We want a micro ducted FPV quadcopter for people learning to fly at home and for club races in sports halls. The pilot flies by the picture from the craft's own camera. It's the 65 mm class, measured diagonally between rotor shafts, and we plan on 30,000 a year. It will bump into walls, curtains and hands all day, so nothing it meets from the side may reach the blade tips. Ready to fly it should weigh no more than 30 g and fit a 100 x 100 x 50 mm space in the carry case, leads included.

It has to fly on the cells our customers already own: one 3.7 V, 230 mAh lithium polymer stick, 30C with 60C bursts, 51 x 11 x 6 mm. The last 4.3 mm is a cap measuring 12.2 x 7.2 mm, and the lead ends in a two-pin JST PH plug. I want three minutes per charge at a mean draw of 17 W, and a cell change without tools. They'll use their own 2.4 GHz transmitters and analogue 5.8 GHz goggles. Keep the video at 25 mW, and both links must work across a 40 m hall. Set-up is from a laptop over micro-USB.

Assume hard landings on its feet at 100 g. People will also push propellers on with a thumb, say 20 N. A parent with a small screwdriver must be able to change a propeller or a motor at the kitchen table, without soldering.

---

**What the brief fixes**

The cell holds 0.23 Ah x 3.7 V = 0.85 Wh. Over 0.05 h that is 17 W, or 4.6 A. Radio, camera and video need about 0.5 A of it, which leaves about 1 A for each of four motors. At the 30 g limit each rotor lifts 0.074 N. A 100 g landing on 14 g carried by the deck is 0.014 x 981 = 14 N.

**Decisions**

1. **Rotor size: 31 mm.** Shafts stand on a 46 mm square, so the diagonal is 65 mm. A 40 mm propeller with the same duct margin needs a lip of 22.5 mm radius. The board's grommets begin 21.1 mm from the shafts, so that duct would run into them. A 25 mm propeller has 65 % of the disc area and needs 24 % more ideal power, which a three-minute cell can't spare.

2. **Motors: brushed coreless, 6 x 15 mm, 17,500 rpm/V, direct drive.** Brushless motors last longer, but need six transistors each, 24 on a board this small. Brushed ones need one switch each. The price is brushes that wear out, so every motor gets a plug.
   - Torque is 0.55 mN m per ampere. At 1 A and an estimated 30,000 rpm, that is 1.7 W at the shaft. Ideal hover power at 30 g is 0.47 W per rotor, so just over a quarter must become useful lift.
   - Full throttle is about 1.8 A, 1.0 mN m and 40,000 rpm. Thrust follows torque, so 27 g of hover thrust becomes about 49 g.
   - Each rotor then pulls about 0.12 N. A polyester washer takes it, and two bronze bushes guide the shaft.
   - Like hands sit on the diagonals, so the torques cancel.

3. **The cell goes underneath, lengthwise.** The motors already put their top faces 18.7 mm above the floor, so the space between them is free. A cell above the board would add at least its own 6 mm to a 43.1 mm craft and raise its centre of mass. Here it slides out to the rear, and its strap clears the floor by 7.1 mm.

4. **One frame holds everything.** A plate with four separate ducts would need joints at every duct, and each joint is weight and a place to break. The frame is PP, which bends and recovers, with 0.75 mm duct walls.
   - Each duct has a 32.2 mm throat and flares upward. The blade tips run in the flare, with 1.2 to 1.6 mm of air round them. The 36 mm lip meets a wall before the blades do.
   - Three struts, 2 mm wide, carry each motor socket. The socket pinches the 6 mm can in a 5.91 mm bore at its foot and between four flats in its collar. Its rounded underside, a strap 1.4 mm thick, is the landing foot.
   - Four jaws reach 0.35 mm into the cell's sides. Two lugs stop its cap, and a ramp guides its nose under the USB socket.

5. **The flight board floats on silicone.** Four grommets keep motor vibration from the gyro. The holes form a 26 mm square turned 45 degrees, the pattern of boards in this class. The edges are hollowed to clear the ducts.

6. **Camera, transmitter and canopy form one pod.** It can be tested before it meets the craft. The camera looks up 25 degrees, so it sees level when the craft pitches 25 degrees nose-down to fly forward. The lens sits more than 20 mm behind the front of the ducts.
   - The mount is PA6, stronger than PP, and grips both boards with snaps. The video board's hooks are 3.3 mm long and 0.68 mm thick. They bend 0.4 mm: 3 x 0.68 x 0.4 / (2 x 3.3²) = 3.7 % strain, near the top of what PA6 takes once.
   - That board sits 2.3 mm above the tray, which gives the hooks their length and lets air under it.
   - The canopy is a 0.7 mm PP shell, pressed on two collars and held by the same two side screws as the mount.

7. **Propellers are PA6 with three blades.** At 40,000 rpm an even blade would pull about 2.3 MPa at the hub, which is little for PA6. Three flats in the bore grip the 0.8 mm shaft, so a propeller goes on without a screw.

8. **Wiring follows what gets replaced.**
   - Motor leads are twisted, rise beside the can, run under the inner strut and plug in beneath the board.
   - The power lead passes over the rear web, through no closed opening, so the board lifts out with its plug on.
   - The pod's three wires have a loop long enough to plug in before it is lowered.
   - The 31 mm receiver wire, a quarter wave at 2.4 GHz, rises into the canopy away from the cell. The video antenna leaves by the tail.

**Making, at 30,000 a year**

- Frame: injection moulded in one straight pull. The strap below the cell and the bars above it never overlap in plan, so no slide is needed. Window sides lean so that steel can shut on steel.
- Canopy: injection moulded, parted at the rim, with one slide for the lens hole.
- Propellers: injection moulded, one mould for each hand, 60,000 of each. Blade edges are blunt upright lands where the halves meet.
- Camera mount: injection moulded. The tray is open under every barb, so the core forms the undersides.
- Flight and video boards: four-layer FR4, 0.8 mm, etched and reflowed.
- Bought: motors, camera, cell, antennas, connectors, grommets and 1.2 x 5 mm thread-forming screws.

**Assembly**

1. Push the motors into the frame, leads first.
2. Solder connectors, receiver wire and power lead to the flight board, and fit the grommets.
3. Lower the board on its posts. Drive the front and rear screws, then plug in the motors from below.
4. Solder antenna and wires to the video board. Snap it and the camera into the mount, then press on the canopy.
5. Plug in the pod, lower it and drive the two side screws.
6. Check each motor's direction on a bench supply, then press on the propellers with the motors' end caps backed up.
7. Slide in the cell and connect it.

For service, a propeller pulls off. A motor then unplugs from below and pulls up out of its socket.

**Check against the brief**

- 65 mm class: met, 65 mm.
- Space: met, 82 x 88 x 43.1 mm with the power lead, within 100 x 100 x 50 mm.
- Mass: 27 g by estimate, to be weighed.
- Tips guarded from the side: met at rest, not yet shown in a bump. They run 20.8 to 22.4 mm above the floor, inside ducts that span 17.35 to 23.35 mm. The ducts are open above and below, and the inner blades stand 1.6 mm over the lip. How far a knock pushes the 0.75 mm wall across its 1.2 mm of air has to be worked out; if it reaches the blades, the duct's outer side must be stiffened.
- Three minutes at 17 W: to be tested. It holds only for steady hovering and uses the whole nominal charge. At 20C the cell sags, so less is likely: the craft must draw under 17 W, or the buyer be asked to take a shorter flight. Full throttle draws 7.7 A, beyond the cell's 6.9 A continuous rating but within its burst rating.
- Customers' cells: met at the stated size, with 11.3 x 6.15 mm of room and no tools; missed for swollen ones. Only 0.15 mm is spare in height, so a swollen pouch may jam. The strap below it must drop by the swelling measured on worn cells, so that nobody levers at one. That measurement is still to be made, and a new cell must then sit firmly in the added room.
- Radio and 25 mW video over 40 m: to be tested. The video output must be measured, and both antenna networks need tuning. Which 2.4 GHz protocols the customers' transmitters speak is still to be asked, and the receiver chosen to suit.
- Micro-USB: to be tested, with the cell out. The guard ramp hangs 0.6 mm below the socket's mouth, close beside it, so a thick cable head may not seat. Heads wider than 10.3 mm push against the jaws. Ramp and jaws must be cut back to clear common heads, or a cable that fits be packed with the craft.
- 100 g landing: to be tested. The frame is estimated at 22 MPa against a yield of 25 to 30 MPa. A one-metre fall on a hard floor may bend it for good; where it yields first has to be found and thickened.
- 20 N thumb push: to be tested. The motor's seat sees about 12 MPa on 1.7 mm², and the strap under it stands on its rounded middle. At the ducts' 0.75 mm it would see 6 x 10 x 2.1 / (3.4 x 0.75²) = 66 MPa as a free beam, past PP's yield. It is therefore 1.4 mm thick, for 6 x 10 x 2.1 / (3.4 x 1.4²) = 19 MPa; the collar and the can relieve it by an unknown amount. The motor's end cap, if not backed up, needs the same test.
- Motor or propeller change: no soldering, but to be tested by hand. Only 0.6 mm of the pressed-in can stands above its collar, so a motor may have to be levered up through the socket's windows.

Open points, of which I accept only the last:

- The PH plug is rated at 2 A and carries 4.6 A: missed. At 10 milliohms each contact makes 0.2 W, so it warms and wears. The craft's half needs a heat sensor, so that the processor lands the craft before the plug can burn anyone; worn plugs will then shorten flights, and a new one must be tested for the full three minutes. The sensor's place by the contacts, its wiring along the power lead and the temperature at which the craft lands have to be worked out. The rating stays exceeded even so, and whether the cells may get another plug is still to be asked of the buyer.
- The cell has no latch: missed. A 100 g tail-first crash pulls it with 6.3 N, against an estimated 3.3 N of grip. The two lugs need pegs for a rubber ring behind the cap, which must hold the 6.3 N by itself. The pegs have to be shaped so that the straight pull still frees them under the duct walls, and the ring so that it clears the cell's leads and comes off by hand.
- The cell has no protection chip, so it must be unplugged after flying. A low-voltage switch on the flight board takes the electronics off an empty cell, but only once the motors have stopped, or a sagging cell would drop the craft in flight; it carries only their 0.5 A. Nothing yet keeps a pilot from draining the cell too far in the air: the processor must land the craft first, at a voltage under load that is still to be set.
- The video channel button is under the canopy, though the flight board can also set the channel.

The model that follows doesn't have the room for swollen cells, the plug's heat sensor, the cell's pegs and ring or the landing at low voltage yet, and I hold back its release until all four are in.

design.py (build123d, millimetres) builds the pieces and their assembly, and ends with product, the parts list, where each made piece names the folder of its shop programs. Its other words: bodies: what moves as one, the first standing still; joins: how the copies of a body hold; joints: a tree, each at 0 in the pose drawn; holds_by: the pair that keeps a setting, or hand, or load; loose: taken away before the rest moves; flexible: thin and springy; cables: drawn only; order: each copy with the way it comes from, and how far; show: about six seconds of the product at work; comes_out: pulls right out; yearly: how many are made in a year; spec: the ratings, loads, sizes and flows of such a product; drives: what moves each axis; balances: it walks, flies, swims or balances. Part 1 of 2:

FILE: design.py
"""A 65 mm brushed, ducted FPV quadcopter. The nose points to -y, the craft's left side to +x."""

import functools
import math

from build123d import *


UP = (Align.CENTER, Align.CENTER, Align.MIN)
DOWN = (Align.CENTER, Align.CENTER, Align.MAX)

# Rotors: name, side in x, side in y, hand (1 anticlockwise from above), angle of the first blade
ARM = 23
ROTORS = [("front left", 1, -1, -1, 110), ("front right", -1, -1, 1, 53), ("rear right", -1, 1, -1, 28), ("rear left", 1, 1, 1, 41)]

# Motor: standard 0615 coreless can with a 0.8 shaft
MOTOR_Z, MOTOR_D, MOTOR_L = 18, 6, 15
SHAFT_D, SHAFT_OUT = 0.8, 4.5
CAN_WALL, NOSE_D, NOSE_H = 0.25, 2.2, 0.5
SLEEVE_D, SLEEVE_L, SLEEVE_BORE = 1.7, 11, 1
BUSH_D, BUSH_L, BUSH_BORE = 1.35, 1.2, 0.84
MAGNET_D, MAGNET_L = 4.2, 9.5
WASHER_D, WASHER_T = 1.6, 0.15
WINDING_D, WINDING_BORE, WINDING_L = 5.2, 4.5, 10.6
DISC_TOP, DISC_T, DISC_HUB = -10.7, 1.1, 1.1
COMMUTATOR_D, COMMUTATOR_L, SEGMENTS, SEGMENT_GAP = 1.4, 2, 5, 0.12
TANG_R, TANG_W, TANG_T = 2.45, 0.3, 0.15
CAP_H, CAP_SUNK, CAP_FLOOR = 2.2, 0.2, 0.8
BRUSH_WIRE, BRUSH_POST, TERMINAL_D, BRUSH_Z = 0.15, 1.8, 0.4, -13.2
BRUSH_PRESS = 0.03  # each brush is drawn into the commutator by its preload

# Frame
WALL, DRAFT = 0.75, 1
SHUT_OFF = 3  # the least angle at which a mould's steel shuts on steel
DUCT_Z, DUCT_H, DUCT_BORE, LIP_R, LIP_T, LIP_CROWN = 16.7, 6, 32.2, 18, 0.7, 0.25
DUCT_WAIST = (16.6, 19.8)  # radius and height of the flare's middle
STRUTS, STRUT_W = 3, 2
STRUT_ROOT, STRUT_END = (3.3, 14.6, 2.6), (16.55, 16.8, 1.7)  # radius, underside, depth
STRUT_SIDE = 0.9
SOCKET_BORE, SOCKET_MOUTH, FLAT_ANGLE = 5.91, 6.18, 28  # grips the 6 mm can at its foot, and by four flats in the collar
COLLAR_D, COLLAR_TOP, BAND_D, BAND_Z, BAND_H = 7.6, 17.4, 7.9, 14.3, 1
FOOT_D, FOOT_ROUND, BOWL_D, BOWL_ROUND = 7.4, 2.9, 5.3, 1.7
FOOT_W, FOOT_T, WINDOW_W, WINDOW_FLARE = 3.4, 1.4, 4.9, 16  # the foot is a strap from leg to leg, which bears a thumb's push on the motor
WINDOW_LEAN, LEG_W, LEG_LEAN = 4, 5, 1.5  # the windows narrow upward so that the mould's core can shut on its pin
POST_R = 18.4  # whoop board pattern: 26 mm square, turned 45 degrees
POST_D, POST_TOP, PILOT_D = 2.4, 20.7, 0.95
SEAT_D, SEAT_Z, SEAT_H = 6.2, 18, 1.4
RIB_T, WEB_Z, EAR_RIB = 0.9, 14.6, 22.8
DIAGONAL_T, DIAGONAL_Z, HAUNCH_R = 1.2, 13.6, 13.5  # a diagonal rib runs out under its strut at this radius of the duct
RAIL_FRONT, RAIL_REAR, RAIL_Z, RAIL_TOP, BUTTRESS_X = -10.5, 15.5, 13, 16.4, 10
STRAP_Y, STRAP_W, CRADLE_T, CELL_PLAY = 4, 6, 1.1, 0.15
GRIP_YS, GRIP_W, GRIP_Z, GRIP_H, GRIP = (-7.6, 12.4), 4.4, 9.2, 1.2, 0.35  # four spring jaws, drawn into the cell's sides by their preload
GUARD_YS, GUARD_RISE = (-4.6, -3.4, 0.3), 1.3  # a ramp leads the cell under the USB socket
BAR_Y, PAD_W, STOP_Z = 8.2, 6, 11  # a bar, a keel and four pads roof the cell; its cap stops on two lugs

# Cell: 1S stick, 230 mAh
CELL_W, CELL_T, CELL_L, CELL_NOSE, CELL_Z = 11, 6, 51, -27.8, 7.7
CELL_CAP_L, CELL_CAP_WALL, CELL_TABS, CELL_WIRE = 4.3, 0.6, 3, 1.2

# Propeller. Blade rows: radius, leading edge (y, z), trailing edge (y, z), thickness
PROP_Z, PROP_D, BLADES = 19, 31, 3
HUB_D, HUB_H, HUB_WALL = 6.6, 8.5, 0.6
BOSS_D, PROP_BORE, PROP_GRIP = 2, 0.9, 0.74  # three crush ribs in the bore grip the 0.8 shaft, which stops on its floor
BLADE_ROWS = [(2, 2.0, 4.7, -1.7, 1.3, 0.95), (5, 3.2, 5.0, -1.9, 1.0, 0.9), (7.5, 3.4, 4.6, -1.9, 0.95, 0.82), (11.5, 2.6, 3.3, -2.0, 1.15, 0.7), (15.8, 1.2, 2.45, -2.1, 1.4, 0.64)]
BLADE_EDGE, CAMBER = 0.55, 0.06

# Canopy, above its rim. Cage rows: height, then half an outline from the nose round the left side to the tail
CANOPY_Z, CANOPY_WALL = 21.5, 0.7  # the wall is the least that PP fills
CANOPY_CAGE = [
    (-1.5, [(0, -24.6), (4.8, -24.6), (4.9, -16.8), (9.5, -9.6), (16.1, -5.3), (22.6, -4.8), (22.6, 4.8), (16.2, 5.3), (9.4, 9.8), (4.6, 17.1), (4.4, 27.7), (0, 31.7)]),
    (1.5, [(0, -24.1), (4.5, -24.0), (4.6, -16.7), (9.1, -9.4), (15.4, -5.3), (21.3, -4.7), (21.3, 4.7), (15.5, 5.3), (9.1, 9.4), (4.3, 17.0), (4.0, 26.8), (0, 30.9)]),
    (4.5, [(0, -21.1), (4.6, -20.9), (5.1, -15.6), (9.0, -9.3), (13.3, -5.4), (18.6, -3.9), (18.6, 4.0), (13.3, 5.6), (8.5, 9.1), (4.3, 15.7), (3.1, 23.9), (0, 27.1)]),
    (7.5, [(0, -18.2), (4.7, -17.8), (6.1, -13.7), (8.9, -8.8), (11.2, -4.8), (13.2, -1.8), (13.3, 2.4), (11.2, 5.0), (7.6, 8.3), (4.2, 12.8), (2.5, 16.9), (0, 18.0)]),
    (11.5, [(0, -17.4), (4.8, -16.8), (6.3, -12.9), (8.7, -8.2), (10.3, -4.4), (11.1, -1.3), (10.9, 1.8), (9.5, 4.4), (6.9, 7.0), (4.2, 9.1), (2.2, 10.4), (0, 10.8)]),
    (16.5, [(0, -16.2), (5.1, -15.4), (6.4, -12.1), (8.3, -8.0), (9.8, -5.0), (10.3, -2.3), (9.8, 0.2), (8.3, 2.4), (6.1, 3.9), (3.8, 4.7), (2.0, 5.2), (0, 5.4)]),
    (19.3, [(0, -14.2), (4.8, -13.6), (6.4, -11.0), (7.7, -8.0), (8.6, -5.4), (8.9, -3.3), (8.3, -1.3), (6.8, 0.1), (5.0, 0.9), (3.1, 1.3), (1.6, 1.5), (0, 1.6)]),
    (20.9, [(0, -10.6), (3.0, -10.2), (4.5, -9.0), (5.2, -7.4), (5.4, -5.8), (5.4, -4.6), (5.0, -3.6), (4.2, -2.9), (3.2, -2.5), (2.1, -2.3), (1.1, -2.2), (0, -2.2)]),
]
RIM_R, EAR_TIP, EAR_ROUND, NOSE_TIP, NOSE_ROUND, TAIL_Y, TAIL_LEAN = 18.5, 25.3, 4.2, -24.8, 3, 22.8, 6
SCOOP_R, SCOOP_DRAFT, SCOOP_ROUND = 2.05, 10, 0.8
LENS_HOLE, LENS_HOLE_Y, LENS_HOLE_Z = 10.4, -11.6, 15
CANOPY_HOLE = 2.32  # tight on the camera mount's collar

# Camera: the lens has an M7 x 0.35 thread
LENS_Y, LENS_Z, CAMERA_TILT = -17.3, 37.2, 25
LENS_D, LENS_HEAD, LENS_MOUTH, GLASS_D, GLASS_SUNK = 9.8, 2.2, 8, 3.6, 1.7
BARREL_D, BARREL_L = 7, 8
HOLDER_D, HOLDER_TOP, HOLDER_BASE, HOLDER_BASE_H = 8.4, 4.5, 9.6, 2.3
SENSOR_W, SENSOR_H, SENSOR_DEPTH = 13, 12, 10.8
CAMERA_PADS = [(-1.5, -2.5), (0, -2.5), (1.5, -2.5)]  # 5 V, ground, video

# Camera mount, above the underside of its ears
MOUNT_T, TRAY_Z, TRAY_WINDOW = 0.8, 1, (9, 8)
TRAY_PLAN = [(1.9, -POST_R), (2.2, -15.5), (3.9, -14.1), (6, -12.2), (6, -4.4), (9.1, -4.4), (9.1, 5), (4, 10.8), (3.1, 12), (3.1, 17), (1.9, POST_R)]  # left half
EAR_ROOT, EAR_END, EAR_STEP = 8.8, 2.5, (13, 15)  # the ears step down outside the motor sockets' tails
SPIGOT_L, COLLAR_H, SCREW_HOLE = 0.6, 0.6, 1.3  # a tube through each ear enters the grommet below and the canopy above
SHOE_D, SHOE_BORE = 3.8, 2.45  # two shoes stand on the washers of the front and rear screws
CHEEK_X, CHEEK_T, CHEEK_SEAT, SADDLE_Y, SADDLE_TOP = 3.2, 0.9, 7.5, -13.5, 12
PRONG_T, PRONG_ROOT, PRONG_TIP, PRONG_BARB, CAMERA_PLAY = 1, 1.9, 1.3, 0.6, 0.05
PRONG_ROOM = 0.25  # between the camera board's top edge and the barbs, so that they always snap over it
HOOK_ROOM = 0.2  # the same between the video board and its barbs
LEDGE_H, LEDGE_L, HOOK_W, HOOK_T, BARB, CLIP_Y = 2.3, 0.8, 2.4, 0.65, 0.45, 15  # the ledges' height gives the hooks their length to bend in

# Boards, grommets and screws
BOARD_T, BOARD_Z, BOARD_EDGE_R, BOARD_CORNER, BOARD_HOLE = 0.8, 18.9, 19, 19.5, 3.4
GROMMET_D, GROMMET_H = 4.8, 3.1  # drawn at its free height, which the screw squeezes by an eighth
SCREW_D, SCREW_L, SCREW_FLANGE, SCREW_WASHER, SCREW_HEAD = 1.2, 5, 3.4, 0.3, 2.3
MOTOR_SOCKET_AT, MOTOR_PITCH, MOTOR_PINS_Y = (11.4, 3.5), 1.25, -0.45  # Molex PicoBlade, two pins
MOTOR_SOCKET, MOTOR_PLUG = (4.25, 3.2, 4.2), (3.3, 2.2, 3.9)
MOTOR_PIN_D, MOTOR_TAIL, MOTOR_PIN_HOLE = 0.32, 2.3, 0.5
USB_Y, USB_SHELL = -6.5, (7.5, 2.45, 4.6)  # USB micro-B, upright
POWER_PADS = [(-2.9, 13.7), (-4.4, 11)]  # plus, minus
VIDEO_SOCKET_AT, VIDEO_PITCH = (-7.4, -0.2), 1.2  # JST ACH, three pins, plugged from above
VIDEO_SOCKET, VIDEO_PLUG, VIDEO_GRIP = (5.4, 4.3, 1.4), (4.2, 3.2, 1.1), 0.04  # the housings grip each other
RECEIVER_PAD, RECEIVER_WIRE = (8.7, -6.9), 0.5
RECEIVER_WAY = [(0, 0.1, 4), (0, 1.2, 9.3), (-0.1, 3.7, 13.8), (-1.7, 6.9, 16.3), (-5.2, 9.2, 17.1), (-9.5, 9.9, 17.3), (-12.8, 9, 17.1)]  # 31 mm, a quarter wave at 2.4 GHz, up into the dome
VIDEO_W, VIDEO_L, VIDEO_Y, VIDEO_CORNER, VIDEO_PLAY = 16, 14, 2.8, 3.5, 0.05
VIDEO_IN, VIDEO_CAMERA = [(-4.4, -6), (-5.7, -6), (-7, -6)], [(4.4, -6), (5.7, -6), (7, -6)]  # 5 V, ground, control or video
AERIAL_PAD, AERIAL_PITCH = (0, 5.1), 1.6  # plated holes for the coax's core and braid

# Video antenna. Rows: x, y, z, width, height
AERIAL_ROWS = [(0, 12.4, 24.3, 4, 3.2), (0, 16, 24.1, 4.2, 3.2), (0.2, 21, 24.05, 4.4, 3.1), (0.6, 24, 23.75, 4.6, 3.3), (1.5, 25.6, 23.6, 4.2, 3.3), (2.7, 27, 23.5, 3.2, 2.8)]
WHIP_D, WHIP_END, COAX_D = 2.8, (7, 35.1, 23.1), 1.1

# Power plug: JST PH, two pins at 2.0
PLUG_AT, PLUG_WAY, PLUG_ACROSS = (1.2, 44.4, 19), (0.15, -0.45, -0.88), (0.87, 0.49, -0.1)
PLUG_W, PLUG_T, PLUG_L, PLUG_PITCH, PLUG_WALL, PLUG_DEPTH = 5.8, 4.4, 7.5, 2, 0.5, 4.5
CELL_PLUG_OUT, CRIMP_L = 2.35, 1.5  # PHR-2 housing, 6.85 long
SERVICE_LOOP = [(-8.4, -6.3, 22.4), (-8, -5.6, 26), (-7.8, -3, 29.6), (-7, 1.5, 32), (-6, 4.6, 30.5), (-5.7, 3.2, 28), (-5.7, -0.5, 27.9)]  # of the pod's middle wire
CAMERA_LOOP = [(0.2, -4.4, 29.8), (0.8, -2.6, 32.2), (1.5, -0.6, 34.2), (2.4, 2.3, 34.2), (3.3, 4.1, 31.8), (4.2, 3.4, 29), (4.9, 0.9, 27.9), (5.5, -1.7, 27.7)]  # of the camera's middle wire
POWER_WIRE, MOTOR_WIRE, SIGNAL_WIRE, TWIST = 1.3, 0.55, 0.5, 6

MOUNT_Z = POST_TOP
TRAY_TOP = TRAY_Z + MOUNT_T
VIDEO_Z = MOUNT_Z + TRAY_TOP + LEDGE_H
DUCT_TOP = DUCT_Z + DUCT_H
FOOT_Z = WALL - FOOT_T  # the underside of the feet, as the frame is drawn
STAND = Pos(0, 0, -FOOT_Z)  # lifts the whole craft, so that its feet stand on the floor at z = 0
CELL_TAIL, CELL_TOP = CELL_NOSE + CELL_L, CELL_Z + CELL_T
STRAP_Z, RAIL_X, STOP_Y = CELL_Z - CELL_PLAY, CELL_W / 2 + CELL_PLAY, CELL_TAIL - CELL_CAP_L
PRONG_X = (HOLDER_BASE + PRONG_T) / 2 + CAMERA_PLAY
CAMERA_AT = Location((0, LENS_Y, LENS_Z), (90 - CAMERA_TILT, 0, 0))
PLUG_PLANE = Plane(PLUG_AT, x_dir=Vector(PLUG_WAY).cross(Vector(PLUG_ACROSS)).cross(Vector(PLUG_WAY)), z_dir=PLUG_WAY)
CORNERS = [(sx * ARM, sy * ARM) for _, sx, sy, _, _ in ROTORS]
# At each rotor, x points to the middle of the craft
DUCTS = [Location((x, y, 0), math.degrees(math.atan2(-y, -x))) for x, y in CORNERS]
POSTS = [(0, -POST_R), (0, POST_R), (POST_R, 0), (-POST_R, 0)]
MOTOR_PINS = [(side * MOTOR_PITCH / 2, MOTOR_PINS_Y) for side in (1, -1)]  # plus, minus
VIDEO_SOCKET_PLACE = Location((*VIDEO_SOCKET_AT, BOARD_Z + BOARD_T))
MOTOR_SOCKETS = [Location((sx * MOTOR_SOCKET_AT[0], sy * MOTOR_SOCKET_AT[1], BOARD_Z), 45 * sx * sy) for _, sx, sy, _, _ in ROTORS]


def slope(degrees):
    return math.tan(math.radians(degrees))


def tube(outside, bore, length):
    """A plain ring that hangs from z = 0."""
    with BuildPart() as ring:
        Cylinder(outside / 2, length, align=DOWN)
        Hole(bore / 2)
    return ring.part


# ---------------------------------------------------------------- frame


@functools.cache
def socket_room():
    """The motor's bore with its lead-in, its seat, and the bowl where the leads turn."""
    seat = MOTOR_Z - MOTOR_L
    with BuildPart() as room:
        with BuildSketch(Plane.XZ) as half:
            Polygon((0, WALL), (BOWL_D / 2 - 0.03, WALL), (BOWL_D / 2, seat), (SOCKET_BORE / 2, seat), (SOCKET_MOUTH / 2, COLLAR_TOP), (0, COLLAR_TOP), align=None)
            fillet(half.vertices().group_by(Axis.Y)[0].sort_by(Axis.X)[-1], BOWL_ROUND)
        revolve(axis=Axis.Z)
        for side in (1, -1):
            with BuildSketch():  # as tight as the foot of the bore at the top of the band
                Rectangle(SOCKET_BORE - 2 * (BAND_Z + BAND_H) * slope(DRAFT * 0.6), BAND_D, rotation=side * FLAT_ANGLE)
            extrude(amount=COLLAR_TOP, taper=-DRAFT * 0.6, mode=Mode.INTERSECT)
        with Locations((0, 0, COLLAR_TOP - 0.5)):
            Cone(SOCKET_BORE / 2 - 0.1, SOCKET_MOUTH / 2 + 0.25, 0.7, align=UP)
    return room.part


def socket_windows():
    """Two windows, which leave the legs and the foot. Their flared sides lean, and meet the bore in a blunt edge; a flat trims each side of the legs."""
    near, far, low = FOOT_W / 2, BAND_D, Plane.XY.offset(FOOT_Z - 0.1)
    waist, mouth = (WINDOW_W / 2 + (x - near) * slope(WINDOW_FLARE) for x in (near / 2, far))
    with BuildPart() as windows:
        with BuildSketch(low):
            Polygon((near / 2, -waist), (far, -mouth), (far, mouth), (near / 2, waist), align=None)
            mirror(about=Plane.YZ)
        extrude(amount=BAND_Z - FOOT_Z + 0.1, taper=WINDOW_LEAN)
        with BuildSketch(low):
            with PolarLocations(LEG_W / 2, 2):
                Rectangle(LEG_W, BAND_D, align=(Align.MIN, Align.CENTER))
        extrude(amount=BAND_Z - FOOT_Z + 0.1, taper=LEG_LEAN)
        with BuildSketch(Plane.XZ):
            inner = near + (COLLAR_TOP - FOOT_Z) * slope(SHUT_OFF)
            Polygon((-near, FOOT_Z - 0.2), (near, FOOT_Z - 0.2), (inner, COLLAR_TOP - 0.2), (-inner, COLLAR_TOP - 0.2), align=None)
        extrude(amount=far, both=True, mode=Mode.SUBTRACT)
    return windows.part


def strut_section(radius, underside, depth):
    with BuildSketch(Plane.YZ.offset(radius)) as section:
        with BuildLine():
            shoulder, crest = underside + STRUT_SIDE, underside + depth
            Polyline((-STRUT_W / 2, shoulder), (-STRUT_W / 2, underside), (STRUT_W / 2, underside), (STRUT_W / 2, shoulder))
            Bezier((STRUT_W / 2, shoulder), (0, 2 * crest - shoulder), (-STRUT_W / 2, shoulder))
        make_face()
    return section.sketch


def duct_outside():
    """Three points of the duct's outer face: foot, waist and lip."""
    return (DUCT_BORE / 2 + WALL, DUCT_Z), (DUCT_WAIST[0] + WALL, DUCT_WAIST[1]), (LIP_R, DUCT_TOP - LIP_T)


@functools.cache
def duct():
    """One flared duct with its struts and motor socket."""
    with BuildPart() as unit:
        # Socket: two legs and a rounded foot, under a collar
        with BuildSketch(Plane.XZ) as half:
            band_top = BAND_Z + BAND_H
            Polygon((0, FOOT_Z), (FOOT_D / 2 - 0.04, FOOT_Z), (BAND_D / 2, band_top - 0.3), (COLLAR_D / 2, band_top), (COLLAR_D / 2 - 0.06, COLLAR_TOP), (0, COLLAR_TOP), align=None)
            fillet(half.vertices().group_by(Axis.Y)[0].sort_by(Axis.X)[-1], FOOT_ROUND)
        revolve(axis=Axis.Z)
        add(socket_windows(), mode=Mode.SUBTRACT)
        add(socket_room(), mode=Mode.SUBTRACT)
        # Duct
        with BuildSketch(Plane.XZ):
            with BuildLine():
                foot, waist, lip = duct_outside()
                throat, mouth = (DUCT_BORE / 2, DUCT_Z), (LIP_R - LIP_T, DUCT_TOP - LIP_CROWN)
                ThreePointArc(throat, DUCT_WAIST, mouth)
                ThreePointArc(mouth, (LIP_R - LIP_T / 2, DUCT_TOP), (LIP_R, DUCT_TOP - LIP_CROWN))
                Line((LIP_R, DUCT_TOP - LIP_CROWN), lip)
                ThreePointArc(lip, waist, foot)
                Line(foot, throat)
            make_face()
        revolve(axis=Axis.Z)
        strut = loft([strut_section(*STRUT_ROOT), strut_section(*STRUT_END)], mode=Mode.PRIVATE)
        with PolarLocations(0, STRUTS):
            add(strut)
    return unit.part


def rib(outline, plane, width=RIB_T):
    """An upright rib in that plane, drafted toward its underside."""
    with BuildPart() as web:
        with BuildSketch(plane):
            Polygon(*outline, align=None)
        extrude(amount=width, both=True)
        with BuildSketch(Plane(plane.origin, x_dir=plane.z_dir, z_dir=-plane.x_dir)):
            thick = width / 2 + (DUCT_TOP - STOP_Z) * slope(DRAFT) * 0.6
            Polygon((-width / 2, STOP_Z), (width / 2, STOP_Z), (thick, DUCT_TOP), (-thick, DUCT_TOP), align=None)
        extrude(amount=2 * ARM, both=True, mode=Mode.INTERSECT)
    return web.part


def gusset(top):
    """The end of a rib that runs up a duct's wall to the lip and blends down to the rib's top, as radii of the duct and heights."""
    foot, waist, lip = duct_outside()
    inset = WALL / 2
    return [(foot[0] - inset, DUCT_Z + 0.1), (waist[0] - inset, waist[1]), (lip[0] - inset, lip[1]), (LIP_R + 0.05, lip[1]), (LIP_R + 0.45, top + 0.8), (LIP_R + 0.8, top + 0.25), (LIP_R + 1.4, top)]


def hanger(y, width, low):
    """From the side, what hangs from a rail: it narrows downward."""
    root = width / 2 + (RAIL_Z - low) * slope(SHUT_OFF + 1)
    return [(y - root, RAIL_Z), (y - width / 2, low), (y + width / 2, low), (y + root, RAIL_Z)]


def rail_side():
    """A rail with its two jaws and the strap, seen from the side."""
    front, rear = (hanger(y, GRIP_W, GRIP_Z) for y in GRIP_YS)
    with BuildSketch(Plane.YZ) as side:
        Polygon((RAIL_FRONT, RAIL_TOP), *front[1:], *hanger(STRAP_Y, STRAP_W - 0.4, STRAP_Z - CRADLE_T - 0.2), *rear, (RAIL_REAR - 0.25, RAIL_Z), (RAIL_REAR, RAIL_TOP), align=None)
        fillet(side.vertices().filter_by(lambda v: abs(v.Y - RAIL_Z) < 0.01 and v.X < GRIP_YS[1]), 0.5)
    return side.sketch


def guard_line(rise):
    """The guard ramp from the side, that far above its underside."""
    return [(y, CELL_TOP + rise + z) for y, z in zip(GUARD_YS, (0, 0, GUARD_RISE))]


def jaw_pad():
    """The swelling on a left jaw: a shallow arc in plan, so that the cell slides in and out, with a slope above it."""
    crest, half = CELL_W / 2 - GRIP, GRIP_W / 2 - 0.1
    with BuildPart() as pad:
        with BuildSketch(Plane.XY.offset(GRIP_Z)):
            with BuildLine():
                ThreePointArc((RAIL_X + 0.1, -half), (crest, 0), (RAIL_X + 0.1, half))
                Line((RAIL_X + 0.1, half), (RAIL_X + 0.1, -half))
            make_face()
        extrude(amount=2 * GRIP_H)
        with BuildSketch(Plane.XZ):
            Polygon((crest - 0.1, GRIP_Z), (RAIL_X + 0.2, GRIP_Z), (RAIL_X + 0.2, GRIP_Z + 2 * GRIP_H), (crest - 0.1, GRIP_Z + GRIP_H * 0.8), align=None)
        extrude(amount=GRIP_W, both=True, mode=Mode.INTERSECT)
    return pad.part


@functools.cache
def cradle():
    """Two rails with their jaws and the strap, cut from one drafted channel, and the roof over the cell."""
    floor, lean, outer = STRAP_Z - CRADLE_T, (RAIL_TOP - STRAP_Z) * slope(DRAFT * 0.6), RAIL_X + CRADLE_T
    with BuildPart() as cage:
        with BuildSketch(Plane.XZ) as channel:
            Polygon((-outer, floor), (outer, floor), (outer + lean, RAIL_TOP), (-outer - lean, RAIL_TOP), align=None)
            fillet(channel.vertices().group_by(Axis.Y)[0], CRADLE_T + 0.4)
            with BuildSketch(mode=Mode.SUBTRACT) as trough:
                Polygon((-RAIL_X, STRAP_Z), (RAIL_X, STRAP_Z), (RAIL_X + lean, RAIL_TOP), (-RAIL_X - lean, RAIL_TOP), align=None)
                fillet(trough.vertices().group_by(Axis.Y)[0], 0.4)
        extrude(amount=ARM, both=True)
        extrude(rail_side(), amount=CELL_W, both=True, mode=Mode.INTERSECT)
        for y in GRIP_YS:
            with Locations((0, y, 0)):
                with PolarLocations(0, 2):
                    add(jaw_pad())
        # Guard ramp and bar, which keep the rails from twisting
        half = RAIL_X + CRADLE_T / 2
        with BuildSketch(Plane.YZ):
            Polygon(*guard_line(0), *guard_line(RIB_T)[:0:-1], (GUARD_YS[1] - 0.1, RAIL_TOP), (GUARD_YS[0] + 0.1, RAIL_TOP), align=None)
        extrude(amount=half, both=True)
        add(rib([(-half, CELL_TOP), (half, CELL_TOP), (half, RAIL_TOP), (-half, RAIL_TOP)], Plane.XZ.offset(-BAR_Y), CRADLE_T))
        # Keel, from the bar to the rear post
        seat, post = POST_R - SEAT_D / 2, POST_R - POST_D / 2 + 0.3
        add(rib([(BAR_Y, CELL_TOP), (post, CELL_TOP), (post, SEAT_Z - WALL / 2), (seat + 0.1, SEAT_Z - WALL / 2), (seat - 1, RAIL_TOP - 1), (BAR_Y, RAIL_TOP - 1)], Plane.YZ))
        # A buttress on each rail, between the motor sockets
        with PolarLocations(0, 2):
            add(rib([(half, RAIL_Z + 0.3), (outer + 0.2, RAIL_Z + 0.3), (BUTTRESS_X, RAIL_TOP - 0.9), (BUTTRESS_X, RAIL_TOP), (half, RAIL_TOP)], Plane.XZ))
    return cage.part


def rail_end():
    """The left rail ends in a lug that stops the cell's cap, and is tied up the rear duct's wall."""
    outer = RAIL_X + CRADLE_T + 0.12
    with BuildPart() as end:
        with BuildSketch(Plane((ARM, ARM, 0), x_dir=(1, 0, 0), z_dir=(0, -1, 0))):
            Polygon((DUCT_BORE / 2 + WALL / 2, RAIL_TOP - 0.1), *gusset(RAIL_TOP)[:5], (LIP_R + 0.55, RAIL_TOP - 0.1), align=None)
        revolve(axis=Axis((ARM, ARM, 0), (0, 0, 1)))
        with BuildSketch(Plane.XY.offset(RAIL_TOP - 0.1)):
            Polygon((0, 0), (outer, 0), (outer, STOP_Y), (0, STOP_Y), align=None)
        extrude(amount=DUCT_H, taper=-DRAFT, mode=Mode.INTERSECT)
        add(rib([(RAIL_REAR - 0.5, RAIL_Z + 0.1), (RAIL_REAR + 0.5, RAIL_Z + 0.1), (STOP_Y - 1.5, STOP_Z), (STOP_Y, STOP_Z), (STOP_Y, RAIL_TOP), (RAIL_REAR - 0.5, RAIL_TOP)],
                Plane.YZ.offset(RAIL_X + CRADLE_T / 2), CRADLE_T))
    return end.part


@functools.cache
def make_frame():
    foot_r = DUCT_BORE / 2 + WALL
    with BuildPart() as frame:
        with Locations(*DUCTS):
            add(duct())
        add(cradle())
        add(rail_end())
        add(mirror(rail_end(), about=Plane.YZ, mode=Mode.PRIVATE))
        # Ribs that carry the inner struts on to the rails
        diagonal, rail = ARM * math.sqrt(2), (RAIL_X + CRADLE_T * 0.65) * math.sqrt(2)
        haunch = [(foot_r + 1.5, DIAGONAL_Z + 0.5), (HAUNCH_R, STRUT_END[1] - 0.3), *gusset(RAIL_TOP)]
        with PolarLocations(0, 4, 45):
            add(rib([(rail, DIAGONAL_Z), *[(diagonal - r, z) for r, z in haunch], (rail, RAIL_TOP)], Plane.XZ, DIAGONAL_T))
        # Webs between the ducts, each with a grommet seat and a post
        end = [(ARM - math.sqrt(r * r - (ARM - POST_R) ** 2), z) for r, z in [(foot_r + 0.9, WEB_Z), *gusset(SEAT_Z - 0.2)]]
        with BuildPart(mode=Mode.PRIVATE) as web:
            with Locations((0, 0, SEAT_Z)):
                Cone(SEAT_D / 2, SEAT_D / 2 - SEAT_H * slope(DRAFT), SEAT_H, align=DOWN)
            with Locations((0, 0, SEAT_Z - WALL)):
                Cylinder(SEAT_D / 2 - WALL, SEAT_H, align=DOWN, mode=Mode.SUBTRACT)
            add(rib(end + [(-x, z) for x, z in reversed(end)], Plane.YZ))
        with PolarLocations(POST_R, 4):
            add(web.part)
        with PolarLocations(POST_R, 2):  # under the canopy's ears
            add(rib([(1, WEB_Z), (SEAT_D / 2, WEB_Z), (EAR_RIB - POST_R, RAIL_TOP - 0.3), (EAR_RIB - POST_R, SEAT_Z - 0.2), (1, SEAT_Z - 0.2)], Plane.XZ))
        with PolarLocations(POST_R, 2, 90):  # pads that bear on the cell
            for side in (1, -1):
                add(rib([(side * 1.5, WEB_Z), (side * 1.8, CELL_TOP), (side * PAD_W / 2, CELL_TOP), (side * (PAD_W / 2 + 1), WEB_Z)], Plane.YZ))
        # The side posts leave room for the camera mount's spigots
        for x, y in POSTS:
            top = POST_TOP - (SPIGOT_L if x else 0)
            with BuildPart(mode=Mode.PRIVATE) as post:
                with Locations((x, y, top)):
                    Cone(POST_D / 2, POST_D / 2 - 0.03, top - SEAT_Z, align=DOWN)
                with Locations((x, y, SEAT_Z)):
                    Cone(POST_D / 2 - 0.05, POST_D / 2, SEAT_Z - WEB_Z + 0.1, align=DOWN)
                chamfer(post.edges().group_by(Axis.Z)[-1], 0.2)
            add(post.part)
            with Locations((x, y, top)):
                CounterSinkHole(PILOT_D / 2, SCREW_D / 2, top - WEB_Z + 0.2)
    return frame.part


# ---------------------------------------------------------------- propellers


def blade_section(row, hand):
    """A cambered section with a short upright land at each edge."""
    radius, front_y, front_z, back_y, back_z, thick = row
    crown = (front_z + back_z) / 2 + CAMBER * (front_y - back_y)
    with BuildSketch(Plane.YZ.offset(radius)) as section:
        with BuildLine():
            for side in (1, -1):
                edge = side * BLADE_EDGE / 2
                ThreePointArc((hand * front_y, front_z + edge), (hand * (front_y + back_y) / 2, crown + side * thick / 2), (hand * back_y, back_z + edge))
            for y, z in ((front_y, front_z), (back_y, back_z)):
                Line((hand * y, z - BLADE_EDGE / 2), (hand * y, z + BLADE_EDGE / 2))
        make_face()
    return section.sketch


def dome(radius, height, foot=0.0):
    """A drafted round body with a half-ball top."""
    with BuildPart() as body:
        with BuildSketch(Plane.XZ):
            with BuildLine():
                top = radius - (height - radius) * slope(0.6)
                Polyline((0, height), (0, foot), (radius, foot), (top, height - top))
                RadiusArc((top, height - top), (0, height), -top)
            make_face()
        revolve(axis=Axis.Z)
    return body.part


def propeller(hand):
    with BuildPart() as prop:
        blade = loft([blade_section(row, hand) for row in BLADE_ROWS], mode=Mode.PRIVATE)
        with PolarLocations(0, BLADES):
            add(blade)
        Cylinder(PROP_D / 2, HUB_H, align=UP, mode=Mode.INTERSECT)
        add(dome(HUB_D / 2, HUB_H))
        add(dome(HUB_D / 2 - HUB_WALL, HUB_H - HUB_WALL), mode=Mode.SUBTRACT)
        Cone(BOSS_D / 2 - 0.08, BOSS_D / 2, HUB_H - HUB_WALL / 2 - 0.1, align=UP)
        with BuildSketch():
            Circle(PROP_BORE / 2)
            RegularPolygon(PROP_GRIP / 2, 3, major_radius=False, mode=Mode.INTERSECT)
        extrude(amount=MOTOR_Z + SHAFT_OUT - PROP_Z, mode=Mode.SUBTRACT)
        Cone(PROP_BORE / 2 + 0.15, PROP_GRIP / 2 - 0.02, 0.35, align=UP, mode=Mode.SUBTRACT)
    return prop.part


def make_propeller_ccw():
    return propeller(1)


def make_propeller_cw():
    return propeller(-1)


# ---------------------------------------------------------------- canopy


def smoothed(points, closed):
    """One round of corner cutting toward the cubic B-spline of these points."""
    out, count = [], len(points)
    for k, point in enumerate(points):
        before, after = points[k - 1], points[(k + 1) % count]
        out.append((before + point * 6 + after) / 8 if closed or 0 < k < count - 1 else point)
        if closed or k < count - 1:
            out.append((point + after) / 2)
    return out


@functools.cache
def canopy_body(wall):
    """The skin lofted through the rounded cage, or the room that lies a wall inside it."""
    rings = [[Vector(x, y, z) for x, y in half + [(-x, y) for x, y in half[-2:0:-1]]] for z, half in CANOPY_CAGE]
    crown = sum(rings[-1], Vector()) / len(rings[-1])
    rings.append([crown] * len(rings[0]))
    for _ in range(2):
        rings = [smoothed(ring, True) for ring in zip(*(smoothed(rib, False) for rib in zip(*rings)))]
    sections = []
    for k, ring in enumerate(rings[:-1]):
        points = []
        for j, point in enumerate(ring):
            normal = (ring[(j + 1) % len(ring)] - ring[j - 1]).cross(rings[k + 1][j] - rings[max(k - 1, 0)][j]).normalized()
            points.append(point - normal * wall)
        if k in (0, len(rings) - 2):  # both ends are flat
            points = [Vector(p.X, p.Y, ring[0].Z - wall * (1 if k else 0.5)) for p in points]
        sections.append(Wire(Edge.make_spline(points, periodic=True, parameters=list(range(len(points) + 1)))))
    return Solid.make_loft(sections)


def tail_end():
    """All that lies behind the open arch of the tail."""
    with BuildPart() as behind:
        with BuildSketch(Plane.YZ):
            Polygon((TAIL_Y - 3 * slope(TAIL_LEAN), -3), (TAIL_Y + 14, -3), (TAIL_Y + 13, 7), (TAIL_Y + 7 * slope(TAIL_LEAN), 7), align=None)
        extrude(amount=7, both=True)
    return behind.part


def scoops(radius):
    """A scoop in each shoulder opens the screw seat."""
    with BuildPart() as pair:
        with BuildSketch(Plane.XY.offset(-2)):
            with PolarLocations(POST_R + 4, 2):
                SlotCenterToCenter(8, 2 * (radius - (2 + CANOPY_WALL) * slope(SCOOP_DRAFT)))
        extrude(amount=14, taper=-SCOOP_DRAFT)
    return pair.part


@functools.cache
def canopy_outside():
    with BuildPart() as skin:
        add(canopy_body(0))
        add(scoops(SCOOP_R), mode=Mode.SUBTRACT)
        fillet(skin.edges().filter_by(lambda e: abs(e.center().X) > POST_R / 2 and e.center().Z > 0), SCOOP_ROUND)
        split(bisect_by=Plane.XY)
        # Rim with the two ears, scalloped round the ducts
        with BuildSketch() as rim:
            with Locations((0, (NOSE_TIP + TAIL_Y + 1) / 2)):
                Rectangle(2 * EAR_TIP, TAIL_Y + 1 - NOSE_TIP)
            with Locations(*CORNERS):
                Circle(RIM_R, mode=Mode.SUBTRACT)
            fillet(rim.vertices().filter_by(lambda v: abs(v.X) > EAR_TIP - 0.1), EAR_ROUND)
            fillet(rim.vertices().group_by(Axis.Y)[0], NOSE_ROUND)
        extrude(amount=CANOPY_WALL)
    return skin.part


@functools.cache
def canopy_room():
    with BuildPart() as room:
        add(canopy_body(CANOPY_WALL))
        add(scoops(SCOOP_R + CANOPY_WALL), mode=Mode.SUBTRACT)
    return room.part


def lens_opening(length):
    with BuildPart() as opening:
        with BuildSketch(Plane.XZ.offset(-LENS_HOLE_Y)):
            with Locations((0, LENS_HOLE_Z)):
                Circle(LENS_HOLE / 2)
        extrude(amount=length, taper=-DRAFT)
    return opening.part


def make_canopy():
    with BuildPart() as canopy:
        add(canopy_outside())
        add(canopy_room(), mode=Mode.SUBTRACT)
        add(tail_end(), mode=Mode.SUBTRACT)
        add(lens_opening(10), mode=Mode.SUBTRACT)
        with Locations(*[(x, y, CANOPY_WALL) for x, y in POSTS[2:]]):
            Hole(CANOPY_HOLE / 2, CANOPY_WALL)
    return canopy.part


# ---------------------------------------------------------------- camera mount and camera


def mount_levels(rise):
    """The line from ear to ear across the tray, that far above the mount's underside."""
    half = [(EAR_STEP[0], TRAY_Z + rise), (EAR_STEP[1], rise), (POST_R + EAR_END + 20, rise)]
    return [(-x, z) for x, z in reversed(half)] + half


def on_camera(up, depth):
    """A place on the camera, as y and z of the mount."""
    point = (CAMERA_AT * Pos(0, up, -depth)).position
    return point.Y, point.Z - MOUNT_Z


def fin(outline, x, root, degrees=DRAFT * 0.6):
    """A plate across x with that side outline; it is so thick on the tray, and thins upward."""
    high = max(z for _, z in outline) + 0.1
    with BuildPart() as plate:
        with BuildSketch(Plane.YZ.offset(x)):
            Polygon(*outline, align=None)
        extrude(amount=root, both=True)
        with BuildSketch(Plane.XZ):
            Polygon(*[(x + side * (root / 2 - (z - TRAY_TOP) * slope(degrees)), z) for side, z in ((-1, -1), (1, -1), (1, high), (-1, high))], align=None)
        extrude(amount=ARM, both=True, mode=Mode.INTERSECT)
    return plate.part


def prong_back():
    """The side of a prong that holds the camera's board: its foot, the board's front face, and the barb over the board's top edge."""
    front, top = SENSOR_DEPTH - CAMERA_PLAY, SENSOR_H / 2 + PRONG_ROOM
    return [on_camera(-SENSOR_H / 2, front), on_camera(top, front), on_camera(top, SENSOR_DEPTH + PRONG_BARB)]


def hooks():
    """Each left hook's inner face, its y, and the height of its barb: one for the video board, one for the antenna's sleeve."""
    _, _, z, width, height = AERIAL_ROWS[1]
    return [(VIDEO_W / 2 + VIDEO_PLAY, VIDEO_Y, VIDEO_Z + BOARD_T + HOOK_ROOM - MOUNT_Z), (width / 2, CLIP_Y, z + height / 3 - MOUNT_Z)]


@functools.cache
def under_barbs():
    """The room under each barb and prong is open through the tray, so that the mould needs no slide."""
    with BuildPart() as rooms:
        for x, y, z in hooks():
            with BuildSketch(Plane.XY.offset(z)):
                with Locations((x, y)):
                    Rectangle(1, HOOK_W + 0.2, align=(Align.MAX, Align.CENTER))
            extrude(amount=-z, taper=-SHUT_OFF)
        foot, neck, tip = prong_back()
        beyond = on_camera(SENSOR_H / 2 + PRONG_ROOM, SENSOR_DEPTH + PRONG_BARB + 0.1)
        outline = [(foot[0] - foot[1] * slope(SHUT_OFF), 0), (beyond[0] + beyond[1] * slope(SHUT_OFF), 0), beyond, neck, foot]
        add(fin(outline, PRONG_X, PRONG_T + 2 * (neck[1] - TRAY_TOP) * slope(SHUT_OFF), SHUT_OFF))
        mirror(about=Plane.YZ)
    return rooms.part


def make_camera_mount():
    back, bottom, top = SENSOR_DEPTH + BOARD_T, -SENSOR_H / 2, SENSOR_H / 2 + CAMERA_PLAY
    ledge, board_top = TRAY_TOP + LEDGE_H, TRAY_TOP + LEDGE_H + BOARD_T
    board_front, board_rear = (VIDEO_Y + side * (VIDEO_L / 2 + VIDEO_PLAY) for side in (-1, 1))
    with BuildPart() as mount:
        # Tray with two legs and two ears
        with BuildSketch():
            Polygon((0, -POST_R), *TRAY_PLAN, (0, POST_R), align=None)
            with BuildLine():
                Polyline((POST_R, EAR_END), (VIDEO_W / 2, EAR_ROOT / 2), (VIDEO_W / 2, -EAR_ROOT / 2), (POST_R, -EAR_END))
                ThreePointArc((POST_R, -EAR_END), (POST_R + EAR_END, 0), (POST_R, EAR_END))
            make_face()
            mirror(about=Plane.YZ)
            with Locations((0, VIDEO_Y)):
                RectangleRounded(*TRAY_WINDOW, 1, mode=Mode.SUBTRACT)
        extrude(amount=TRAY_TOP)
        with BuildSketch(Plane.XZ):
            Polygon(*mount_levels(0), *reversed(mount_levels(MOUNT_T)), align=None)
        extrude(amount=ARM, both=True, mode=Mode.INTERSECT)
        with BuildPart(mode=Mode.PRIVATE) as side:
            # A rib on the ear
            with BuildSketch(Plane.XZ):
                root = VIDEO_W / 2 + 0.2
                Polygon((root, TRAY_Z + 0.4), (EAR_STEP[0], TRAY_Z + 0.4), (EAR_STEP[1], 0.4), (EAR_STEP[1], TRAY_TOP), (root, TRAY_TOP + 1.2), align=None)
            extrude(amount=0.3, both=True)
            # Cheek: the camera's board leans on its slope and stands on its toe; the video board's front edge lies on its heel
            crest, toe = on_camera(bottom + CHEEK_SEAT, back), on_camera(bottom, back - 4.5)
            add(fin([(toe[0], TRAY_TOP), (board_front + LEDGE_L, TRAY_TOP), (board_front + LEDGE_L, ledge), (board_front, ledge), (board_front, board_top),
                     (crest[0] + 0.8, crest[1]), crest, on_camera(bottom, back), toe], CHEEK_X, CHEEK_T))
            # Ledge and stop for the video board's rear edge
            add(fin([(board_rear - LEDGE_L, TRAY_TOP), (board_rear + HOOK_T, TRAY_TOP), (board_rear + HOOK_T, board_top), (board_rear + 0.2, board_top), (board_rear, board_top - 0.3),
                     (board_rear, ledge), (board_rear - LEDGE_L, ledge)], CHEEK_X, CHEEK_T))
            # Prong: it stands beside the lens holder, in front of the board, and snaps over its top edge
            foot, neck, tip = prong_back()
            knee = on_camera(bottom, SENSOR_DEPTH - PRONG_ROOT)
            add(fin([(knee[0] - 0.1, TRAY_TOP), (foot[0] - 0.1, TRAY_TOP), foot, neck, tip, on_camera(top + 0.4, SENSOR_DEPTH + PRONG_BARB), on_camera(top + 1.5, SENSOR_DEPTH - 0.5),
                     on_camera(top + 1.5, SENSOR_DEPTH - PRONG_TIP), knee], PRONG_X, PRONG_T))
            with BuildSketch(Plane.XY.offset(TRAY_TOP)):  # its foot is tied to the cheek
                with Locations(((CHEEK_X + PRONG_X) / 2, (knee[0] + foot[0]) / 2 - 0.2)):
                    Rectangle(PRONG_X - CHEEK_X, CHEEK_T)
            extrude(amount=foot[1] - TRAY_TOP - 0.4, taper=DRAFT * 0.6)
            # Hooks with a lead-in
            for x, y, z in hooks():
                with BuildSketch(Plane.XZ.offset(-y)):
                    Polygon((x - BARB, TRAY_TOP), (x + HOOK_T + 0.2, TRAY_TOP), (x + HOOK_T, z + 1.1), (x + 0.15, z + 1.1), (x - BARB, z + 0.3), align=None)
                extrude(amount=HOOK_W / 2, both=True)
        add(side.part)
        add(mirror(side.part, about=Plane.YZ, mode=Mode.PRIVATE))
        # Saddle under the lens holder
        with BuildPart(mode=Mode.PRIVATE) as saddle:
            with BuildSketch(Plane.XY.offset(TRAY_TOP)):
                with Locations((0, SADDLE_Y)):
                    Rectangle(2 * CHEEK_X + CHEEK_T + 0.2, CHEEK_T)
            extrude(amount=SADDLE_TOP - TRAY_TOP, taper=DRAFT * 0.6)
            with Locations(Pos(0, 0, -MOUNT_Z) * CAMERA_AT):
                Cylinder(HOLDER_D / 2 + CAMERA_PLAY / 2, SENSOR_DEPTH, align=DOWN, mode=Mode.SUBTRACT)
        add(saddle.part)
        add(under_barbs(), mode=Mode.SUBTRACT)
        # Shoes over the heads of the front and rear screws
        with Locations(*[(x, y, TRAY_TOP) for x, y in POSTS[:2]]):
            Cylinder(SHOE_D / 2, TRAY_TOP - SCREW_WASHER, align=DOWN)
            Hole(SHOE_BORE / 2, TRAY_TOP)
        # Spigot and collar through each ear, with lead-ins
        with BuildPart(mode=Mode.PRIVATE) as boss:
            with Locations((0, 0, -SPIGOT_L)):
                Cylinder(POST_D / 2, SPIGOT_L + MOUNT_T + COLLAR_H, align=UP)
            chamfer(boss.edges().filter_by(GeomType.CIRCLE), 0.15)
        with Locations(*POSTS[2:]):
            add(boss.part)
        with Locations(*[(x, y, MOUNT_T + COLLAR_H) for x, y in POSTS[2:]]):
            CounterSinkHole(SCREW_HOLE / 2, SCREW_HOLE / 2 + 0.15, SPIGOT_L + MOUNT_T + COLLAR_H)
    return mount.part


def make_lens_barrel():
    with BuildPart() as barrel:
        with BuildSketch(Plane.XZ):
            Polygon((LENS_MOUTH / 2, 0), (LENS_D / 2 - 0.2, 0), (LENS_D / 2, -0.2), (LENS_D / 2, -LENS_HEAD), (BARREL_D / 2, -LENS_HEAD - 0.8), (BARREL_D / 2, -BARREL_L),
                    (GLASS_D / 2, -BARREL_L), (GLASS_D / 2, -GLASS_SUNK), (GLASS_D / 2 + 0.6, -GLASS_SUNK), (GLASS_D / 2 + 0.7, 0.3 - GLASS_SUNK), (LENS_MOUTH / 2 - 0.1, -0.8), align=None)
        revolve(axis=Axis.Z)
    return barrel.part

def make_lens_glass():
    with BuildPart() as glass:
        with BuildSketch(Plane.XZ):
            with BuildLine():
                Polyline((0, 0.4 - GLASS_SUNK), (0, 1 - BARREL_L), (GLASS_D / 2, 1 - BARREL_L), (GLASS_D / 2, -GLASS_SUNK))
                TangentArc((0, 0.4 - GLASS_SUNK), (GLASS_D / 2, -GLASS_SUNK), tangent=(1, 0))
            make_face()
        revolve(axis=Axis.Z)
    return glass.part


def make_lens_holder():
    with BuildPart() as holder:
        with Locations((0, 0, -SENSOR_DEPTH)):
            Box(HOLDER_BASE, HOLDER_BASE, HOLDER_BASE_H, align=UP)
            fillet(holder.edges().filter_by(Axis.Z), 0.6)
            Cylinder(HOLDER_D / 2, SENSOR_DEPTH - HOLDER_TOP, align=UP)
            Cylinder(BARREL_D / 2, SENSOR_DEPTH, align=UP, mode=Mode.SUBTRACT)
    return holder.part


def make_camera_board():
    with BuildPart() as board:
        with BuildSketch(Plane.XY.offset(-SENSOR_DEPTH)):
            RectangleRounded(SENSOR_W, SENSOR_H, 0.8)
        extrude(amount=-BOARD_T)
        with Locations((0, 0, -SENSOR_DEPTH)):
            Box(5, 4.4, 0.7, align=UP)  # image sensor
        with Locations((0, 2.5, -SENSOR_DEPTH - BOARD_T)):
            with GridLocations(4, 0, 2, 1):
                Box(2.9, 1.6, 0.9, align=DOWN)  # regulator and crystal
    return board.part


# ---------------------------------------------------------------- motor, bought as one unit; z = 0 is the front face of the can


def make_motor_can():
    with BuildPart() as can:
        Cylinder(MOTOR_D / 2, MOTOR_L, align=DOWN)
        fillet(can.edges().group_by(Axis.Z)[-1], 0.4)
        Cylinder(NOSE_D / 2, NOSE_H, align=UP)
        with Locations((0, 0, -CAN_WALL)):
            Cylinder(MOTOR_D / 2 - CAN_WALL, MOTOR_L, align=DOWN, mode=Mode.SUBTRACT)
        Hole(SLEEVE_D / 2)
    return can.part


def make_motor_sleeve():
    with BuildPart() as sleeve:
        add(tube(SLEEVE_D, SLEEVE_BORE, SLEEVE_L))
        with Locations((0, 0, 0), (0, 0, BUSH_L - SLEEVE_L)):
            Cylinder(BUSH_D / 2, BUSH_L, align=DOWN, mode=Mode.SUBTRACT)
    return sleeve.part


def make_motor_bush():
    return tube(BUSH_D, BUSH_BORE, BUSH_L)


def make_motor_magnet():
    return tube(MAGNET_D, SLEEVE_D, MAGNET_L)


def make_motor_washer():
    return tube(WASHER_D, BUSH_BORE, WASHER_T)


def make_motor_winding():
    return tube(WINDING_D, WINDING_BORE, WINDING_L)


def make_motor_shaft():
    with BuildPart() as shaft:
        with Locations((0, 0, SHAFT_OUT)):
            Cylinder(SHAFT_D / 2, SHAFT_OUT + MOTOR_L - CAP_SUNK - CAP_FLOOR - 0.05, align=DOWN)
        chamfer(shaft.edges().filter_by(GeomType.CIRCLE), 0.1)
    return shaft.part


def make_motor_disc():
    with BuildPart() as disc:
        Cylinder(WINDING_BORE / 2, DISC_T, align=DOWN)
        Cylinder(DISC_HUB / 2, DISC_T + COMMUTATOR_L, align=DOWN)
        Hole(SHAFT_D / 2)
    return disc.part


def make_motor_commutator():
    """Separate segments on the disc's hub; the tang of each runs out under the disc to a tap of the winding."""
    with BuildPart() as commutator:
        add(tube(COMMUTATOR_D, DISC_HUB, COMMUTATOR_L))
        with PolarLocations(COMMUTATOR_D / 2, SEGMENTS):
            Box(0.5, SEGMENT_GAP, COMMUTATOR_L, align=DOWN, mode=Mode.SUBTRACT)
        with PolarLocations(DISC_HUB / 2, SEGMENTS, 180 / SEGMENTS):
            Box(TANG_R - DISC_HUB / 2, TANG_W, TANG_T, align=(Align.MIN, Align.CENTER, Align.MAX))
    return commutator.part


def make_motor_cap():
    with BuildPart() as cap:
        Cylinder(MOTOR_D / 2 - CAN_WALL, CAP_H, align=UP)
        with Locations((0, 0, CAP_FLOOR)):
            Cylinder(BRUSH_POST + 0.4, CAP_H, align=UP, mode=Mode.SUBTRACT)
        with PolarLocations(BRUSH_POST, 2):
            Hole(TERMINAL_D / 2)
    return cap.part


def make_motor_brush():
    """A terminal through the cap, and the wire that runs from it past the commutator."""
    with BuildPart() as brush:
        with Locations((BRUSH_POST, 0, CAP_SUNK - MOTOR_L)):
            Cylinder(TERMINAL_D / 2, MOTOR_L + BRUSH_Z, align=UP)
        lean = math.asin(((COMMUTATOR_D + BRUSH_WIRE) / 2 - BRUSH_PRESS) / BRUSH_POST)
        with BuildSketch(Plane((BRUSH_POST, 0, BRUSH_Z), z_dir=(-math.cos(lean), math.sin(lean), 0))):
            Circle(BRUSH_WIRE / 2)
        extrude(amount=BRUSH_POST + 0.5)
    return brush.part


# ---------------------------------------------------------------- boards and what sits on them


def flight_outline():
    """A diamond with four hollow edges, and an open eye for a grommet at each corner."""
    with BuildSketch() as outline:
        Rectangle(2 * BOARD_CORNER, 2 * BOARD_CORNER)
        with Locations(*CORNERS):
            Circle(BOARD_EDGE_R, mode=Mode.SUBTRACT)
        fillet(outline.vertices(), 2)
        with Locations(*POSTS):
            Circle(BOARD_HOLE / 2, mode=Mode.SUBTRACT)
    return outline.sketch


def make_flight_board():
    with BuildPart() as board:
        extrude(flight_outline(), amount=BOARD_T)
        with Locations(*[Pos(0, 0, BOARD_T - BOARD_Z) * socket * Pos(*pin) for socket in MOTOR_SOCKETS for pin in MOTOR_PINS]):
            Hole(MOTOR_PIN_HOLE / 2)
    return board.part


def video_outline():
    with BuildSketch() as outline:
        Rectangle(VIDEO_W, VIDEO_L)
        chamfer(outline.vertices().group_by(Axis.Y)[-1], VIDEO_CORNER)
    return outline.sketch


def make_video_board():
    with BuildPart() as board:
        extrude(video_outline(), amount=BOARD_T)
    return board.part


def make_grommet():
    with BuildPart() as grommet:
        Cylinder(GROMMET_D / 2, GROMMET_H, align=UP)
        fillet(grommet.edges().filter_by(GeomType.CIRCLE), 0.3)
        with Locations((0, 0, BOARD_Z - SEAT_Z + BOARD_T)):
            add(tube(GROMMET_D + 1, BOARD_HOLE, BOARD_T), mode=Mode.SUBTRACT)
        Hole(POST_D / 2)
    return grommet.part


def make_screw():
    with BuildPart() as screw:
        Cylinder(SCREW_HEAD / 2, 1.05, align=UP)
        fillet(screw.edges().group_by(Axis.Z)[-1], 0.45)
        Cylinder(SCREW_FLANGE / 2, SCREW_WASHER, align=UP)
        Cylinder(SCREW_D / 2, SCREW_L, align=DOWN)
        chamfer(screw.edges().group_by(Axis.Z)[0], 0.3)
        with BuildSketch(Plane.XY.offset(1.05)):  # cross recess PH00
            Rectangle(1.4, 0.35)
            Rectangle(0.35, 1.4)
        extrude(amount=-0.55, mode=Mode.SUBTRACT)
    return screw.part


def make_motor_socket():
    """It hangs under the board; the slot takes the plug's key."""
    with BuildPart() as socket:
        Box(*MOTOR_SOCKET, align=DOWN)
        with Locations((0, 0, -1)):
            Box(*MOTOR_PLUG, align=DOWN, mode=Mode.SUBTRACT)
            with Locations((0, MOTOR_SOCKET[1] / 2, 0)):
                Box(1.2, 1.2, MOTOR_PLUG[2], align=DOWN, mode=Mode.SUBTRACT)
            with Locations(*MOTOR_PINS):
                Cylinder(MOTOR_PIN_D / 2, 2.2, align=DOWN)
        with Locations(*MOTOR_PINS):
            Cylinder(MOTOR_PIN_D / 2, MOTOR_TAIL, align=UP)
    return socket.part


def make_motor_plug():
    with BuildPart() as plug:
        Box(*MOTOR_PLUG, align=DOWN)
        with Locations((0, MOTOR_PLUG[1] / 2, 0)):
            Box(1, 0.9, MOTOR_PLUG[2], align=DOWN)
        with Locations((0, 0, -MOTOR_PLUG[2])):
            Box(MOTOR_SOCKET[0], MOTOR_PLUG[1], 0.6, align=UP)
        with Locations(*MOTOR_PINS):
            Hole(MOTOR_PIN_D / 2, 2.4)
    return plug.part


def make_usb_socket():
    with BuildPart() as socket:
        with BuildSketch() as shell:
            Rectangle(*USB_SHELL[:2])
            chamfer(shell.vertices().group_by(Axis.Y)[0], 0.9)
        extrude(amount=-USB_SHELL[2])
        with BuildSketch(Plane.XY.offset(-1.1)):
            offset(shell.sketch, -0.3)
            with Locations((0, 0.35)):
                Rectangle(5, 0.6, mode=Mode.SUBTRACT)  # tongue
        extrude(amount=-USB_SHELL[2], mode=Mode.SUBTRACT)
    return socket.part


def video_plug_body(extra_width):
    width, length, height = VIDEO_PLUG
    with BuildPart() as plug:
        with BuildSketch(Plane.XY.offset(VIDEO_SOCKET[2])):
            Rectangle(width + extra_width, length)
            with Locations((0, length / 2)):
                Rectangle(1, 0.6)  # key
        extrude(amount=-height)
    return plug.part


def make_video_socket():
    """It lies on the board and is open at the top; the wires leave toward the nose, and the notch takes the plug's key."""
    with BuildPart() as socket:
        Box(*VIDEO_SOCKET, align=UP)
        add(video_plug_body(0), mode=Mode.SUBTRACT)
        with Locations((0, -VIDEO_SOCKET[1] / 2, VIDEO_SOCKET[2])):
            with GridLocations(VIDEO_PITCH, 0, 3, 1):
                Box(SIGNAL_WIRE + 0.1, 1, (VIDEO_PLUG[2] + SIGNAL_WIRE) / 2, align=DOWN, mode=Mode.SUBTRACT)
    return socket.part


def make_video_plug():
    return video_plug_body(VIDEO_GRIP)


def make_receiver_antenna():
    with BuildPart() as wire:
        with BuildLine():
            Spline((0, 0, 0), *RECEIVER_WAY, tangents=((0, 0, 1), Vector(RECEIVER_WAY[-1]) - Vector(RECEIVER_WAY[-2])))
        with BuildSketch():
            Circle(RECEIVER_WIRE / 2)
        sweep()
        Cylinder(0.5, 0.3, align=UP)  # solder
    return wire.part


def make_video_antenna():
    """A sleeve dipole in heat-shrink; z = 0 is the top of the video board, at its pad."""
    pad = Vector(AERIAL_PAD[0], VIDEO_Y + AERIAL_PAD[1], VIDEO_Z + BOARD_T)
    spine = [Vector(row[:3]) - pad for row in AERIAL_ROWS]
    with BuildPart() as antenna:
        for centre, (_, _, _, width, height) in zip(spine, AERIAL_ROWS):
            with BuildSketch(Plane(centre, x_dir=(1, 0, 0), z_dir=(0, -1, 0))):
                Ellipse(width / 2, height / 2)
        loft()
        whip = Vector(WHIP_END) - pad - spine[-2]
        with BuildSketch(Plane(spine[-2], z_dir=whip)):
            Circle(WHIP_D / 2)
        extrude(amount=whip.length)
        fillet(antenna.faces().filter_by(GeomType.PLANE).sort_by(Axis.Y)[-1].edges(), 0.4)
        with BuildLine():
            Spline((0, 0, COAX_D / 2 + 0.15), spine[0] + Vector(0, 1, 0), tangents=((0, 1, 0), (0, 1, 0)))
        with BuildSketch(Plane((0, 0, COAX_D / 2 + 0.15), z_dir=(0, 1, 0))):
            Circle(COAX_D / 2)
        sweep()
        Box(1.4, AERIAL_PITCH + 1, 0.9, align=UP)  # soldered end
    return antenna.part


# ---------------------------------------------------------------- cell and power plug


def make_cell():
    with BuildPart() as cell:
        with BuildSketch(Plane.YZ) as side:
            Rectangle(CELL_L - CELL_CAP_WALL, CELL_T, align=Align.MIN)
            fillet(side.vertices().group_by(Axis.X)[0], 1.8)
        extrude(amount=CELL_W / 2, both=True)
        fillet(cell.edges().filter_by(lambda e: abs(e.center().X) > CELL_W / 2 - 0.1 and e.center().Y < CELL_L - 1), 0.6)
    return cell.part


def make_cell_cap():
    with BuildPart() as cap:
        with BuildSketch(Plane.XZ):
            RectangleRounded(CELL_W + 2 * CELL_CAP_WALL, CELL_T + 2 * CELL_CAP_WALL, 0.9)
        extrude(amount=CELL_CAP_L)
        with BuildSketch(Plane.XZ.offset(CELL_CAP_WALL)):
            RectangleRounded(CELL_W, CELL_T, 0.6)
        extrude(amount=CELL_CAP_L, mode=Mode.SUBTRACT)
        with Locations(Plane.XZ):
            with GridLocations(CELL_TABS, 0, 2, 1):
                Hole(CELL_WIRE / 2 + 0.05)
    return cap.part
